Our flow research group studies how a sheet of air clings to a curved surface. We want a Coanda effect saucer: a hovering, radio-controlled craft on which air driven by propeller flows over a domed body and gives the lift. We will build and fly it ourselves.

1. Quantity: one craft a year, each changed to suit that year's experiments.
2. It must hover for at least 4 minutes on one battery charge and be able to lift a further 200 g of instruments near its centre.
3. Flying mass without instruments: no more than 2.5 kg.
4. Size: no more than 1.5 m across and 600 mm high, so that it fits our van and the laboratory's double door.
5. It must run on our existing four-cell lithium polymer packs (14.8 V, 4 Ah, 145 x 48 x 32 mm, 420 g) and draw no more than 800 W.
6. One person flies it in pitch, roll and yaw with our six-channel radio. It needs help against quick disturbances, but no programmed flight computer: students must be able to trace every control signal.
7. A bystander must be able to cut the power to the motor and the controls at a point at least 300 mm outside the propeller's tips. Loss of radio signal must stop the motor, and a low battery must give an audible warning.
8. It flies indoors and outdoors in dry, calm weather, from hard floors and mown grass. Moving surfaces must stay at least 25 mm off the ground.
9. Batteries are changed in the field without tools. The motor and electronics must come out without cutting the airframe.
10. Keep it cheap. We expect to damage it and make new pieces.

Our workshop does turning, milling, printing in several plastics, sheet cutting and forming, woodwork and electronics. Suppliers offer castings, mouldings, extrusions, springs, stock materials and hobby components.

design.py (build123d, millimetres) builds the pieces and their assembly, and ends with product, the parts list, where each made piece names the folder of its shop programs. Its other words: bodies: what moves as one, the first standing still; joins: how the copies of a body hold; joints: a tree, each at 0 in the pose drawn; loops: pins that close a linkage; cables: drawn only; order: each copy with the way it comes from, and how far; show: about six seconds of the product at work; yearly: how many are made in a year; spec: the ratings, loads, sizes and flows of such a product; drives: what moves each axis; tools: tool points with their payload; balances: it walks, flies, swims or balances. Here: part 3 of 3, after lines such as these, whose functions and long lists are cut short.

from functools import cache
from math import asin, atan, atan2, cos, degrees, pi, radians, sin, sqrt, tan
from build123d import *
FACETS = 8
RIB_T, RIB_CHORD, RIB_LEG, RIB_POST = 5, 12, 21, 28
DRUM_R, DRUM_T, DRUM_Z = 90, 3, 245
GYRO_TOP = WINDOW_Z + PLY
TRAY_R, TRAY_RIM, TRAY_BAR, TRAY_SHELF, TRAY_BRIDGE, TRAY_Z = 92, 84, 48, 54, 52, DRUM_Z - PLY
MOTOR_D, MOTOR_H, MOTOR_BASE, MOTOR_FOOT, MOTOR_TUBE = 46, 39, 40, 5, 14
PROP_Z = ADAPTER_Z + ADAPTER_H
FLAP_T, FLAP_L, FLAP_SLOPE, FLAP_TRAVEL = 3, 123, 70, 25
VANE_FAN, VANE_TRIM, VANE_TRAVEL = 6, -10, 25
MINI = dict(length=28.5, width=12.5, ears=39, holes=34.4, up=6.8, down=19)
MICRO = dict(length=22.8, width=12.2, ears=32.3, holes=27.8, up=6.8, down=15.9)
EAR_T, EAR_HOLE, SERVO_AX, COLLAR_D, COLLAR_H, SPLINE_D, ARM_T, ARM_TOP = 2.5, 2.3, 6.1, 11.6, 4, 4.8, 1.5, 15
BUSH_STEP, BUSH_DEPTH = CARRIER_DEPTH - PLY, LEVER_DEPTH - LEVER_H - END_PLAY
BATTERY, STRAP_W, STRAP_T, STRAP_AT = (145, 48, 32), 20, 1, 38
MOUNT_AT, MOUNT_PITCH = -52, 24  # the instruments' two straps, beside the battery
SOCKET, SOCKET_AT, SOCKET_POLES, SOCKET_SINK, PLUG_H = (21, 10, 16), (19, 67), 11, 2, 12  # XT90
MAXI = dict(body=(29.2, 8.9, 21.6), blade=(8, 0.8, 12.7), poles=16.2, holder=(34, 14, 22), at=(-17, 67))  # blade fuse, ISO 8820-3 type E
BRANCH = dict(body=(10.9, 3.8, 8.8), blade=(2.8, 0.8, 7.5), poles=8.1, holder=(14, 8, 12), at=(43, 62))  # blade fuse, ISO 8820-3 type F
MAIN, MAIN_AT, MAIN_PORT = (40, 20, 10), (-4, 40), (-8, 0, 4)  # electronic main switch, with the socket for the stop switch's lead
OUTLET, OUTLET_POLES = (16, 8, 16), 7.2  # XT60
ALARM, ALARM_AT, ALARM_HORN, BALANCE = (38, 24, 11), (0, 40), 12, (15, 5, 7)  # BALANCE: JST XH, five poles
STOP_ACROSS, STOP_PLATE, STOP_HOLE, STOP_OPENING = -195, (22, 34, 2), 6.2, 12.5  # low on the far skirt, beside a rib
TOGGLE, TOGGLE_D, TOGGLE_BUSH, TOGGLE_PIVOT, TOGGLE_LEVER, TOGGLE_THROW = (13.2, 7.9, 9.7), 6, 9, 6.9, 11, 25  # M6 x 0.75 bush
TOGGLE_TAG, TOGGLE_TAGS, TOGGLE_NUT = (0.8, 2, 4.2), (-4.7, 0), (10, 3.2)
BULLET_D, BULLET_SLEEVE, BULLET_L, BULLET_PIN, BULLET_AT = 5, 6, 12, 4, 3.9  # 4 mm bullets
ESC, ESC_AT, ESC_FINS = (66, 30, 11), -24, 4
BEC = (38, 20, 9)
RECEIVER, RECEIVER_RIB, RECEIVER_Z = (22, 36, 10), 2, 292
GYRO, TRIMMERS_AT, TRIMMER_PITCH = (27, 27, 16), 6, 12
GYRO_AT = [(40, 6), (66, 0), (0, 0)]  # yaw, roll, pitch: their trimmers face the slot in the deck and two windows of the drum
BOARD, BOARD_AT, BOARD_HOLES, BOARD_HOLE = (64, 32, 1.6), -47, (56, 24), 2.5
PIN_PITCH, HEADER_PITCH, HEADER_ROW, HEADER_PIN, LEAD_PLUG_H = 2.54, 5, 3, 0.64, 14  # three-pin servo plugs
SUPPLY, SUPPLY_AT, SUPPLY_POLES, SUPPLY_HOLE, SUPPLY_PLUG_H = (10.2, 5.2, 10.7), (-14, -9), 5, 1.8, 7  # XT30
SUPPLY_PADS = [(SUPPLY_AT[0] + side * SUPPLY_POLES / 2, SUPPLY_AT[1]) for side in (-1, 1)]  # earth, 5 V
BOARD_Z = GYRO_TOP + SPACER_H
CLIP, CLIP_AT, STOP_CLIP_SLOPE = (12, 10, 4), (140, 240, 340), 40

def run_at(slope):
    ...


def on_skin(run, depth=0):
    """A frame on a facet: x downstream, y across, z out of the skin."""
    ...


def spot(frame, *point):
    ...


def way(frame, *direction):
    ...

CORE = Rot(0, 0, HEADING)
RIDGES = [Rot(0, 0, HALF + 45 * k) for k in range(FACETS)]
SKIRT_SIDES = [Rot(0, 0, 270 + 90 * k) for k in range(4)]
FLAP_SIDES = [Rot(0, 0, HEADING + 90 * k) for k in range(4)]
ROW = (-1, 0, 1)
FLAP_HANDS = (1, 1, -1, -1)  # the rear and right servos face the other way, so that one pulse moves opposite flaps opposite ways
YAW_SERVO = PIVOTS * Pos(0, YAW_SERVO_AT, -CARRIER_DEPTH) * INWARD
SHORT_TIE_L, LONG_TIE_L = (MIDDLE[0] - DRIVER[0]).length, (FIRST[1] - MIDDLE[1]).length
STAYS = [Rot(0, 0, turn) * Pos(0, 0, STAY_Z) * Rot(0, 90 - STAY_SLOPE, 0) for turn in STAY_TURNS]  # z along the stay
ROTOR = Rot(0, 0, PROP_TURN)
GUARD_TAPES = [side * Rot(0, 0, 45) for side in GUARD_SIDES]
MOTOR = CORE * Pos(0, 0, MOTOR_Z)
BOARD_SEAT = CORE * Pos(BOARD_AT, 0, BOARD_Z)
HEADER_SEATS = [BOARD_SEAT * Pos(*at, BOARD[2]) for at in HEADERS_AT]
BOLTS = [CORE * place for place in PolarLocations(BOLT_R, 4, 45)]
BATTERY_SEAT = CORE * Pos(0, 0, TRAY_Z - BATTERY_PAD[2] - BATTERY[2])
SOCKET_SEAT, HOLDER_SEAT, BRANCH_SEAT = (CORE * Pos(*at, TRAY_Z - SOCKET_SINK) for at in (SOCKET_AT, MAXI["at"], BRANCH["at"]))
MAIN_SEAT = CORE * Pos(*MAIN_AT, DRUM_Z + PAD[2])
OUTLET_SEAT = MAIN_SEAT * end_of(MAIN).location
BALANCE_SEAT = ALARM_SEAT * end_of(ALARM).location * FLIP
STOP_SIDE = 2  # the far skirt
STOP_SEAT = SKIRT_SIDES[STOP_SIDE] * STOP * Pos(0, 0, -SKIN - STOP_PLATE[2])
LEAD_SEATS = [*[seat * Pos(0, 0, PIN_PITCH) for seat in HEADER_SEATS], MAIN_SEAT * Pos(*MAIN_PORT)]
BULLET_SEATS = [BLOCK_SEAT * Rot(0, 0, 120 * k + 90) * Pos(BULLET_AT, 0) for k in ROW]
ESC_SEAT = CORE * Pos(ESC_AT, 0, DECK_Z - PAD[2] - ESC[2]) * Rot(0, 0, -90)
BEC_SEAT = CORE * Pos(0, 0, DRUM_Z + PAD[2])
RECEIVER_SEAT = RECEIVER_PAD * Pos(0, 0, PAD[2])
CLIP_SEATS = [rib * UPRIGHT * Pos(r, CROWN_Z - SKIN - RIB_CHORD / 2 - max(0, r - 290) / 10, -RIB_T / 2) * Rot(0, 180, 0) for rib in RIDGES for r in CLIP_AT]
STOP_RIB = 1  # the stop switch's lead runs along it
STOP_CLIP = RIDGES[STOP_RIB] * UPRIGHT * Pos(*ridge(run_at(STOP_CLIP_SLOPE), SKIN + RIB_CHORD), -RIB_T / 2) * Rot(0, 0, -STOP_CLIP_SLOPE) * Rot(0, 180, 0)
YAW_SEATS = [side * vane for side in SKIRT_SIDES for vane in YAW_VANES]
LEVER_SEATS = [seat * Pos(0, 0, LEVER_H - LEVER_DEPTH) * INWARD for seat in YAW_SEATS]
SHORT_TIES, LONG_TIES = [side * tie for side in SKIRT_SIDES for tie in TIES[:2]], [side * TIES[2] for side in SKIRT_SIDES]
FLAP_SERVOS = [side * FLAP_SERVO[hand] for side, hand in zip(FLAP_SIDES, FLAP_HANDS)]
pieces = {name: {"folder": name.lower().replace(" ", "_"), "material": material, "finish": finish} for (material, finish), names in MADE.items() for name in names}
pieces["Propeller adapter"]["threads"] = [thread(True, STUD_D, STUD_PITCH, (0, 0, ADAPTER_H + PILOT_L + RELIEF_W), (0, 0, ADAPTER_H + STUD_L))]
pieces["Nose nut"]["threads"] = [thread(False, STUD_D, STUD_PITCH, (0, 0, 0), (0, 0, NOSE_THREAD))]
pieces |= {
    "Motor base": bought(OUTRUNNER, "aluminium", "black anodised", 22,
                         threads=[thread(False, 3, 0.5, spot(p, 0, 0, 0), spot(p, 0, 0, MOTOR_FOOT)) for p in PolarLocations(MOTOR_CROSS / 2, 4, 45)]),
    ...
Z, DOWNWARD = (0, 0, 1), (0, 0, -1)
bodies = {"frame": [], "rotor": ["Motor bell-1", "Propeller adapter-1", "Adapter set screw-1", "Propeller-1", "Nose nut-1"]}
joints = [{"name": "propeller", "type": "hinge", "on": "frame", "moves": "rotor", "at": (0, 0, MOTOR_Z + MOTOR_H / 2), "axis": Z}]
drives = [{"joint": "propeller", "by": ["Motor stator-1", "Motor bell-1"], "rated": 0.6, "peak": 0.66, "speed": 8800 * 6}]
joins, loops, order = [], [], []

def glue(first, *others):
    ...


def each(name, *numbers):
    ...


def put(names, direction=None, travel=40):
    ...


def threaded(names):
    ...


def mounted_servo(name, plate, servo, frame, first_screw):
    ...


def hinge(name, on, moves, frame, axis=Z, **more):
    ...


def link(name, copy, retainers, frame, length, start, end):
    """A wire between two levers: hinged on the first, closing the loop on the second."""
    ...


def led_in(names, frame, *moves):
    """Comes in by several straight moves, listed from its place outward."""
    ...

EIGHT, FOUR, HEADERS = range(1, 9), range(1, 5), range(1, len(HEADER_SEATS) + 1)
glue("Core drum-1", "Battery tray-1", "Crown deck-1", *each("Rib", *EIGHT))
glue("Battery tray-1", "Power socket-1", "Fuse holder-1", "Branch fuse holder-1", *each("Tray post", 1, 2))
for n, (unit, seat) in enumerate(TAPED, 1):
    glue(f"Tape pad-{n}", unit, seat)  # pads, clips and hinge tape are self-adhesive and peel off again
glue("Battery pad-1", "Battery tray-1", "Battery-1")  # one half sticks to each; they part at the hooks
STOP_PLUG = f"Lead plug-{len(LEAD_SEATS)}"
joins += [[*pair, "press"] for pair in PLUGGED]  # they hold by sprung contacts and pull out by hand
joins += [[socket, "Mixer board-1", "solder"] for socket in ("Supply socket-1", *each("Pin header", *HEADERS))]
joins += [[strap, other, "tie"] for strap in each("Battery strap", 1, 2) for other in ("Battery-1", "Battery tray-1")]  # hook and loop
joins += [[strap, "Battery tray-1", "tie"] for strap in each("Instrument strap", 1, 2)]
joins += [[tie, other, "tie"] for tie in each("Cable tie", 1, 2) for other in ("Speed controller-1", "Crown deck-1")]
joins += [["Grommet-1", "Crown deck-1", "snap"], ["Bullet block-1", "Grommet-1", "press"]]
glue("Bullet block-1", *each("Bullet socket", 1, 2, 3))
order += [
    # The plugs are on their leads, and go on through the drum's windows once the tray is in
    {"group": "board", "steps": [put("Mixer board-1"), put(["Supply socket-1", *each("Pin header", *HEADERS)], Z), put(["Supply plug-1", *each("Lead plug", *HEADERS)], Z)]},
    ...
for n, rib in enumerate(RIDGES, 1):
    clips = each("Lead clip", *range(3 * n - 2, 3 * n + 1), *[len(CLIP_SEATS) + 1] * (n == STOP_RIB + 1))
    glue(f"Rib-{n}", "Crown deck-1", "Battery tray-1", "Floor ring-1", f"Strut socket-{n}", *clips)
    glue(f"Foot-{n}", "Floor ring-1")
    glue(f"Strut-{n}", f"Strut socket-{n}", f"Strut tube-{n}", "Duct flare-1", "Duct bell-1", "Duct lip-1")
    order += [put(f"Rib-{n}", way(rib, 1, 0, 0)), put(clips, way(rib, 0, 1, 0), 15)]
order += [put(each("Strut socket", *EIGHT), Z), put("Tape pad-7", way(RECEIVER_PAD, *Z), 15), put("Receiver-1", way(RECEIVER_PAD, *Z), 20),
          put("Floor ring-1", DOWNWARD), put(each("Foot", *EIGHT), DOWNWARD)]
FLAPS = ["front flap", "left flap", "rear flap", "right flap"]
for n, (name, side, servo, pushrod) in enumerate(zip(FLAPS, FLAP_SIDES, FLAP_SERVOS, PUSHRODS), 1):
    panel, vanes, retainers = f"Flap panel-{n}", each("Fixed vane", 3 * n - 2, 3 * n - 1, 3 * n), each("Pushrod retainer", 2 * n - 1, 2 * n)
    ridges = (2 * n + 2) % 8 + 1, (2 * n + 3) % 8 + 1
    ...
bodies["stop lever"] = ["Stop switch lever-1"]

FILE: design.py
hinge("stop switch", "frame", "stop lever", STOP_SEAT * Pos(0, 0, TOGGLE_PIVOT), (0, -1, 0), range=[0, TOGGLE_THROW], holds_by=["Stop switch-1", "Stop switch lever-1"])
glue("Switch plate-1", "Switch panel-1")
TOGGLED = STOP_SEAT * Rot(0, TOGGLE_THROW / 2, 0)  # plate and nut pass over the leaning lever along its axis
order.append({"group": "stop switch", "steps": [
    put("Switch plate-1"), put(["Stop switch-1", "Stop switch lever-1"]) | {"path": [way(STOP_SEAT, 0, 0, -TOGGLE_BUSH - 0.5), way(TOGGLED, 0, 0, -20)]},
    put("Stop switch nut-1") | {"path": [way(STOP_SEAT, 0, 0, TOGGLE_BUSH - STOP_PLATE[2] + 0.5), way(TOGGLED, 0, 0, 20)]}]})

# Each row of three yaw vanes is built on its skirt panel
SKIRTS = each("Skirt panel", 1, 2, 3)
SKIRTS.insert(STOP_SIDE, "Switch panel-1")
for n, (panel, side) in enumerate(zip(SKIRTS, SKIRT_SIDES), 1):
    row, servo, arm, retainers = range(3 * n - 2, 3 * n + 1), side * YAW_SERVO, f"yaw {n} servo", each("Tie rod retainer", *range(6 * n - 5, 6 * n + 1))
    names, ridges = [f"yaw {n} first", f"yaw {n}", f"yaw {n} last"], ((2 * n + 3) % 8 + 1, (2 * n + 4) % 8 + 1)
    inward, outward = way(servo, *Z), way(servo, *DOWNWARD)
    glue(panel, "Crown deck-1", *each("Rib", *ridges), *each("Strut socket", *ridges), f"Vane strip-{n}")
    bodies[arm] = [f"Yaw servo arm-{n}"]
    hinge(arm, "frame", arm, servo * Pos(0, 0, MICRO["up"] + COLLAR_H))
    for k, name in zip(row, names):
        bodies[name] = [f"Yaw vane-{k}", f"Vane pin-{k}", f"Vane lever-{k}", f"Lever set screw-{k}"]
        glue(f"Vane bush-{k}", panel, f"Vane strip-{n}", f"Vane carrier-{n}")
        glue(f"Vane pin-{k}", f"Yaw vane-{k}")
        hinge(name, "frame", name, YAW_SEATS[k - 1] * Pos(0, 0, -BUSH_DEPTH / 2), **({"range": [-VANE_TRAVEL, VANE_TRAVEL]} if name == names[1] else {}))
        order.append({"group": name, "steps": [put(f"Yaw vane-{k}"), put(f"Vane pin-{k}", inward)]})
    link(f"yaw {n} middle rod", f"Short tie rod-{2 * n - 1}", retainers[:2], SHORT_TIES[2 * n - 2], SHORT_TIE_L, arm, names[1])
    link(f"yaw {n} last rod", f"Short tie rod-{2 * n}", retainers[2:4], SHORT_TIES[2 * n - 1], SHORT_TIE_L, names[2], arm)
    link(f"yaw {n} first rod", f"Long tie rod-{n}", retainers[4:], LONG_TIES[n - 1], LONG_TIE_L, names[1], names[0])
    drives.append({"joint": names[1], "by": [f"Yaw servo-{n}", f"Yaw servo arm-{n}"], "rated": 0.08, "peak": 0.24, "speed": 300})
    order += [
        mounted_servo(f"yaw {n} drive", f"Vane carrier-{n}", [f"Yaw servo-{n}", f"Yaw servo arm-{n}"], servo, 2 * n + 7),
        {"group": f"skirt {n}", "steps": [
            put(panel), put(f"Vane strip-{n}", inward), put(each("Vane bush", *row), outward), put(f"@yaw {n} drive", inward),
            *[put(f"@{name}", outward, 50) for name in names], put(each("Vane lever", *row), inward),
            *[put(f"Lever set screw-{k}", way(LEVER_SEATS[k - 1], 0, -1, 0), 10) for k in row],
            put([f"Long tie rod-{n}", *each("Short tie rod", 2 * n - 1, 2 * n)], inward, 20), led_in(retainers, servo, (0, 0, -4), (0, 15, 0), (0, 0, 30)),
            *[put("@stop switch", way(STOP_SEAT, *DOWNWARD), 30)] * (n == STOP_SIDE + 1)]},
        put(f"@skirt {n}", way(side, 1, 0, 0), 200),
    ]

# Pedestal, motor, duct, gyro tray, battery and propeller
for web in ("Lower web-1", "Upper web-1"):
    glue(web, "Crown deck-1", "Stay hub-1", "Pedestal cap-1")
glue("Duct wall-1", "Duct bell-1", "Duct lip-1")
glue("Duct flare-1", "Duct bell-1", "Duct wall-1")
for quarter in each("Guard quarter", 1, 3):
    glue(quarter, *each("Guard quarter", 2, 4))
for n in FOUR:
    glue(f"Guard tape-{n}", "Duct lip-1", f"Guard quarter-{n}")
for n in (1, 2, 3):
    glue(f"Stay-{n}", "Stay hub-1", "Duct wall-1", "Duct bell-1")
order += [
    put("Lower web-1", Z), put("Upper web-1", Z, 100), put("Stay hub-1", Z, 60), put("Pedestal cap-1", Z),
    {"group": "motor", "steps": [put(["Motor base-1", "Motor stator-1", "Motor bell-1", *each("Motor bearing", 1, 2)]),
                                 put("Motor plate-1", DOWNWARD), put(each("Motor screw", *FOUR), DOWNWARD),
                                 put("Propeller adapter-1", Z), put("Adapter set screw-1", way(ROTOR, 1, 0, 0), 10)]},
    put("@motor", Z), put(each("Plate bolt", *FOUR), Z),
    *[put(f"Plate nut-{n}") | {"path": [(0, 0, -8), way(bolt, 30, 0, 0)]} for n, bolt in enumerate(BOLTS, 1)],
    put(each("Bullet plug", 1, 2, 3), Z, 15),
    {"group": "duct", "steps": [put("Duct bell-1"), put("Duct flare-1", DOWNWARD), put("Duct wall-1", Z, 60)]},
    put(each("Strut", *EIGHT), Z, 50), put("@duct", Z, 140),
    *[put(f"Stay-{n}", way(stay, *Z), 190) for n, stay in enumerate(STAYS, 1)],
    put(each("Strut tube", *EIGHT), Z, 70), put("Duct lip-1", Z),
    led_in("@gyro tray", CORE, (0, 0, 4), (200, 0, 0), (0, 0, -300)), put(each("Tray screw", 1, 2), DOWNWARD),
    led_in(STOP_PLUG, CORE, (0, 0, 30), (0, 100, 0), (0, 0, -300)),
    put("Battery-1", DOWNWARD), threaded(each("Battery strap", 1, 2) + each("Instrument strap", 1, 2)), put("Battery plug-1", DOWNWARD), led_in("Balance plug-1", CORE, (10, 0, 0), (0, 0, -60)),
    put("Propeller-1", Z), put("Nose nut-1", Z),
    {"group": "guard", "steps": [put("Guard quarter-1"), *[put(f"Guard quarter-{n}", way(GUARD_TAPES[n - 1], 1, 0, 0)) for n in (2, 3, 4)]]},
    put("@guard", Z), *[put(f"Guard tape-{n}", way(seat, 1, 0, 0), 20) for n, seat in enumerate(GUARD_TAPES, 1)],
    put("Arming fuse-1", DOWNWARD),
]


def cable(d, finish, *points):
    """Each point is (frame, x, y, z), with the cable's direction there as a fifth item where that matters."""
    at = [Vector(spot(*point[:4])) for point in points]
    heading = lambda k: Vector(way(points[k][0], *points[k][4])) if len(points[k]) > 4 else (at[k + 1] - at[k]).normalized() + (at[k] - at[k - 1]).normalized()
    return {"d": d, "finish": finish, "through": [["frame", tuple(at[k]), tuple(heading(k).normalized())] for k in range(len(at))]}


def ribbon(*points, pitch=None):
    """A flat lead: earth, 5 V and signal side by side, from -y to +y of the first point's frame, where they lie at a plug's pitch."""
    middle, sides = cable(FLAT_D, RED, *points), []
    for point, (_, _, heading) in zip(points, middle["through"]):
        width = next(side for side in (Vector(way(point[0], *axis)) for axis in (Y, X)) if abs(side.dot(Vector(heading))) < 0.95)
        across = Vector(heading).cross(width).cross(Vector(heading)).normalized() * (FLAT_D if sides else pitch or FLAT_D)
        sides.append(-across if sides and across.dot(sides[-1]) < 0 else across)
    beside = lambda n: [[body, tuple(Vector(at) + side * n), heading] for (body, at, heading), side in zip(middle["through"], sides)]
    return [middle | {"finish": finish, "through": beside(n)} for n, finish in zip(ROW, ("brown plastic", "red plastic", SIGNAL))]


X, BACK_X, Y, BACK_Y = (1, 0, 0), (-1, 0, 0), (0, 1, 0), (0, -1, 0)
RED, DARK, SIGNAL = "red rubber", "black rubber", "orange plastic"
POWER_D, SUPPLY_D, FLAT_D = 4.5, 1.8, 1.2
POLE, ESC_END, ESC_MID, MAIN_END, MAIN_MID = SOCKET_POLES / 2, ESC[0] / 2, ESC[2] / 2, MAIN[0] / 2, MAIN[2] / 2
PLUG_TOP = PIN_PITCH + LEAD_PLUG_H


def fuse_tag(seat, fuse, side, direction):
    return seat, side * fuse["poles"] / 2, 0, fuse["holder"][2], direction


# Rails
#   14.8 V, 44 A hovering, 51 A at full throttle, 54 A at most: battery, battery plug, arming fuse (60 A) in the plus lead, main switch (80 A),
#     controller plug, speed controller (80 A, its input power limited to 760 W); 4 mm2.
#   14.8 V, 2.7 A at most: from the main switch's outlet through the branch fuse (5 A) to the regulator; 0.5 mm2.
#   5 V, 5 A (7 A peak): regulator to J12 of the mixer board; 0.5 mm2 each way. Nothing higher than 5 V reaches the board.
# Loads
#   Motor: three phase leads of 4 mm2 from the speed controller, through the bullets in the grommet.
#   Yaw servos, 0.7 A at stall: J1 to J4. Front, left, rear and right flap servos, 0.9 A at stall: J5 to J8. Flat three-wire leads along the ribs.
#   Gyros for yaw, roll and pitch: J9 to J11, whose pulses go by plain copper to J1 to J4, to J6 and J8, and to J5 and J7.
#     Their leads carry 5 V on to the receiver and bring its channels back.
#   Receiver: its throttle channel goes to the speed controller. Battery alarm: the pack's own balance lead.
#   Stop switch, 1 mA: a two-wire lead along its rib to the main switch's keyed socket.
# Stopping: the stop switch on the far skirt opens the main switch, which cuts both rails; so does a broken lead. Pack and fuse are handled with it off,
#   and it is thrown with the craft at rest, when the gyros take their zero. The controller stops the motor on loss of signal.
#   The alarm sounds at 3.5 V a cell; at 3.2 V the controller eases the power down, so that the craft settles under control.
cables = [
    cable(POWER_D, RED, (BATTERY_SEAT, BATTERY[0] / 2, 8, 12, X), (BATTERY_SEAT, 97, 36, 6, Y), (BATTERY_SEAT, 70, 64, -6, BACK_X),
          (SOCKET_SEAT, POLE + 22, 0, -PLUG_H - 26, BACK_X), (SOCKET_SEAT, POLE, 0, -PLUG_H, Z)),
    cable(POWER_D, DARK, (BATTERY_SEAT, BATTERY[0] / 2, -8, 12, X), (BATTERY_SEAT, 105, 30, 4, Y), (BATTERY_SEAT, 70, 71, -12, BACK_X),
          (SOCKET_SEAT, 24 - POLE, 3, -PLUG_H - 32, BACK_X), (SOCKET_SEAT, -POLE, 0, -PLUG_H, Z)),
    cable(FLAT_D, DARK, (BATTERY_SEAT, BATTERY[0] / 2, 16, 24, X), (BATTERY_SEAT, 82, 28, 24, Y), (BATTERY_SEAT, 68, ALARM_AT[1], 24, BACK_X), (BALANCE_SEAT, 0, 0, -BALANCE[2], Z)),
    cable(POWER_D, RED, (SOCKET_SEAT, POLE, 0, SOCKET[2], Z), (SOCKET_SEAT, -11, 4, SOCKET[2] + 24, BACK_X), fuse_tag(HOLDER_SEAT, MAXI, 1, DOWNWARD)),
    cable(POWER_D, RED, fuse_tag(HOLDER_SEAT, MAXI, -1, Z), (CORE, -42, 60, 286, (-2, -1, 0)), (CORE, -59, 50, 270, (0, -1, -2)), (MAIN_SEAT, -MAIN_END, 5, MAIN_MID, X)),
    cable(POWER_D, DARK, (SOCKET_SEAT, -POLE, 0, SOCKET[2], Z), (CORE, -7, 60, 276, (-2, -1, 1)), (CORE, -29, 52, 281, (-4, -1, -1)), (CORE, -42, 44, 267, (0, -1, -2)),
          (MAIN_SEAT, -MAIN_END, -5, MAIN_MID, X)),
    cable(SUPPLY_D, RED, (MAIN_SEAT, MAIN_END - 4, 6, MAIN[2], Z), (CORE, 26, 54, 266), fuse_tag(BRANCH_SEAT, BRANCH, -1, DOWNWARD)),
    cable(SUPPLY_D, RED, fuse_tag(BRANCH_SEAT, BRANCH, 1, Z), (CORE, 58, 52, 260), (CORE, 62, 28, 251, BACK_Y), (BEC_SEAT, BEC[0] / 2, -3, BEC[2] / 2, BACK_X)),
    cable(SUPPLY_D, DARK, (MAIN_SEAT, MAIN_END - 4, -MAIN[1] / 2, MAIN_MID, BACK_Y), (CORE, 24, 18, 252), (CORE, 31, 10, 252, BACK_Y), (BEC_SEAT, BEC[0] / 2, 3, BEC[2] / 2, BACK_X)),
    *ribbon((RECEIVER_SEAT, -RECEIVER[0] / 2, 14, 5, BACK_X), (SKIRT_SIDES[2], DRUM_R, 10, 308, BACK_X), (ESC_SEAT, 14, -ESC[1] / 2, ESC_MID, Y)),
    cable(0.8, DARK, (RECEIVER_SEAT, RECEIVER[0] / 2, -12, 5, X), *[(RIDGES[RECEIVER_RIB], r, -RIB_T, z) for r, z in ((270, 248), (430, 240), (530, 185), (555, 110))],
          (RIDGES[RECEIVER_RIB], 530, -RIB_T, 62, (-1, 0, -1))),  # the aerial, taped along its rib
]
PHASE_WAYS = [[(-7, -58, 312, (2, -1, 0)), (36, -73, 316, (4, 1, -1)), (62, -37, 298, (-3, 4, 0))],
              [(8, -61, 314, (2, -1, 0)), (53, -50, 304, (0, 1, -1)), (40, -32, 296, (-2, 2, 1))],
              [(-7, -56, 322, (1, -1, 0)), (49, -53, 313, (0, 4, -3)), (37, -38, 305, (-4, 3, 1))]]
for k, bullet, points, finish in zip(ROW, BULLET_SEATS, PHASE_WAYS, (RED, "yellow rubber", DARK)):
    cables.append(cable(POWER_D, finish, (ESC_SEAT, ESC_END, 7 * k, ESC_MID, X), *[(CORE, *point) for point in points], (bullet, 0, 0, -BULLET_L, Z)))
    cables.append(cable(POWER_D, finish, (bullet, 0, 0, BULLET_L, Z), (MOTOR, 43, 5 * k - 4, -19, Z), (MOTOR, MOTOR_BASE / 2 + 2, 5 * k, MOTOR_FOOT / 2, BACK_X)))
for k, (side, finish) in enumerate(((-1, DARK), (1, RED))):
    cables.append(cable(POWER_D, finish, (OUTLET_SEAT, side * OUTLET_POLES / 2, 0, OUTLET[2], Z), (CORE, 51, 40 + 4 * side, 271, Z), (CORE, 32, 46 + 4 * side, 292, (-3, 1, 1)),
                        (CORE, -2, 55 + 5 * side, 312, (-3, 0, 1)), (ESC_SEAT, -ESC_END, -7 * side, ESC_MID, X)))
    cables.append(cable(SUPPLY_D, finish, (BEC_SEAT, -12 + 4 * k, -BEC[1] / 2, BEC[2] / 2, BACK_Y), (CORE, -40 + 4 * k, -28, 256, BACK_X), (CORE, -62 + 4 * k, -28, 280, Z),
                        (BOARD_SEAT, SUPPLY_PADS[k][0], -19, 29, Y), (BOARD_SEAT, *SUPPLY_PADS[k], BOARD[2] + SUPPLY[2] + SUPPLY_PLUG_H, DOWNWARD)))
    cables.append(cable(FLAT_D, finish, (LEAD_SEATS[-1], 0, side * PIN_PITCH, LEAD_PLUG_H, Z), (CORE, -20, 31 + k, 272, (-1, -1, 0)), (CORE, -29, 24 + k, 256, (0, -2, -1)),
                        (CORE, -34 + FLAT_D * k, -20, 251, BACK_Y), (SKIRT_SIDES[STOP_SIDE], DRUM_R, -12 - FLAT_D * k, 290, (1, 0, 1)),
                        *[(clip, 0, 2.6 + FLAT_D * k, 2.1, BACK_X) for clip in CLIP_SEATS[3 * STOP_RIB:3 * STOP_RIB + 3]],
                        (CLIP_SEATS[3 * STOP_RIB + 2], -25, FLAT_D * k - 3, 2.1), (STOP_CLIP, 0, 2.6 + FLAT_D * k, 2.1, BACK_X), (STOP_CLIP, -25, FLAT_D * k, 5),
                        (STOP_SEAT, TOGGLE_TAGS[k] - 14, 4, -26, X), (STOP_SEAT, TOGGLE_TAGS[k], 0, -TOGGLE[2] - TOGGLE_TAG[2], Z)))
for k, ((x, y), depth) in enumerate(zip(GYRO_AT, (GYRO[1], GYRO[1], GYRO[2]))):
    low, header = GYRO_TOP + 8, HEADER_SEATS[8 + k]
    cables += ribbon((RECEIVER_SEAT, -RECEIVER[0] / 2, 6 - 6 * k, 5, BACK_X), (SKIRT_SIDES[2], DRUM_R, 4, 284 - 3 * k, BACK_X),
                     (CORE, x - 20, -44 - 3 * k, low, X), (CORE, x + 3, y - depth / 2, low, Y))
    cables += ribbon((header, 0, 0, PLUG_TOP, Z), (header, 3, -12, PLUG_TOP + 8, BACK_Y), (CORE, -18, -28 - 4 * k, low + 5, X), (CORE, x - 3, y - depth / 2, low + 4, Y), pitch=PIN_PITCH)
for k, side in enumerate(SKIRT_SIDES + FLAP_SIDES):
    rib = round((degrees(atan2(*way(side, *X)[1::-1])) - 45) / 45) % FACETS
    header, high = HEADER_SEATS[k], 299 + k
    window = Vector(spot(side, DRUM_R - 12, 0, high))
    toward = (window - Vector(spot(header, 0, 0, high - BOARD_Z - BOARD[2]))).normalized()
    under = lambda slope, across: (side * on_skin(run_at(slope), 12), 0, across, 0)
    servo, size, last = (side * YAW_SERVO, MICRO, under(40, 20)) if k < 4 else (FLAP_SERVOS[k - 4], MINI, under(39, 22 * FLAP_HANDS[k - 4] - 10))
    above = Pos(header.position.X, header.position.Y, high) * Rot(0, 0, degrees(atan2(toward.Y, toward.X)))
    cables += ribbon((header, 0, 0, PLUG_TOP, Z), (above, 10, 0, 0, X), (side, DRUM_R, 0, high, X), (CLIP_SEATS[3 * rib], CLIP[0], 0, 2.4, BACK_X),
                     *[(clip, 0, 0, 2.1, BACK_X) for clip in CLIP_SEATS[3 * rib:3 * rib + 3]],
                     under(26, -80), last, (servo, SERVO_AX, 0, 4 - size["down"], BACK_X), pitch=PIN_PITCH)


def steer(turns, pitch=0, roll=0, yaw=0):
    """Opposite flaps go opposite ways, and all yaw vanes turn alike."""
    moves = {"propeller": 360 * turns, **dict(zip(FLAPS, (pitch, roll, -pitch, -roll))), **{f"yaw {n}": yaw for n in FOUR}}
    return {"move": moves, "seconds": 0.8, "steady": True}

product = {
    "name": "N02 Coanda effect saucer UAV",
    "yearly": 1,
    "pieces": pieces,
    "bodies": bodies,
    "joins": joins,
    "joints": joints,
    "loops": loops,
    "drives": drives,
    "balances": True,
    "tools": [{"on": "Battery tray-1", "at": spot(CORE, 0, MOUNT_AT, TRAY_Z), "payload_kg": 0.2}],
    "cables": cables,
    "order": order,
    "show": [steer(1), steer(3, pitch=FLAP_TRAVEL), steer(5, pitch=-FLAP_TRAVEL), steer(7, roll=FLAP_TRAVEL), steer(9, roll=-FLAP_TRAVEL),
             steer(11, yaw=VANE_TRAVEL), steer(13, yaw=-VANE_TRAVEL), steer(15)],
    # By blade elements, with 0.9 of the gap under the duct filled and 0.75 to 0.8 of the jet kept over the dome: at full throttle the propeller
    # takes 0.62 N m and pulls 36 N, and the lift under the guard is 23 to 24 N. Hovering takes 0.53 N m, or 0.59 with the payload. The loads leave a margin over this.
    "spec": {"grams": 2085, "volts": 14.8, "watts": 800,
             "loads": [{"joint": "propeller", "newton_metres": 0.8}, {"on": "Propeller-1", "newtons": 40, "way": Z, "at": (0, 0, PROP_Z)}]},
}
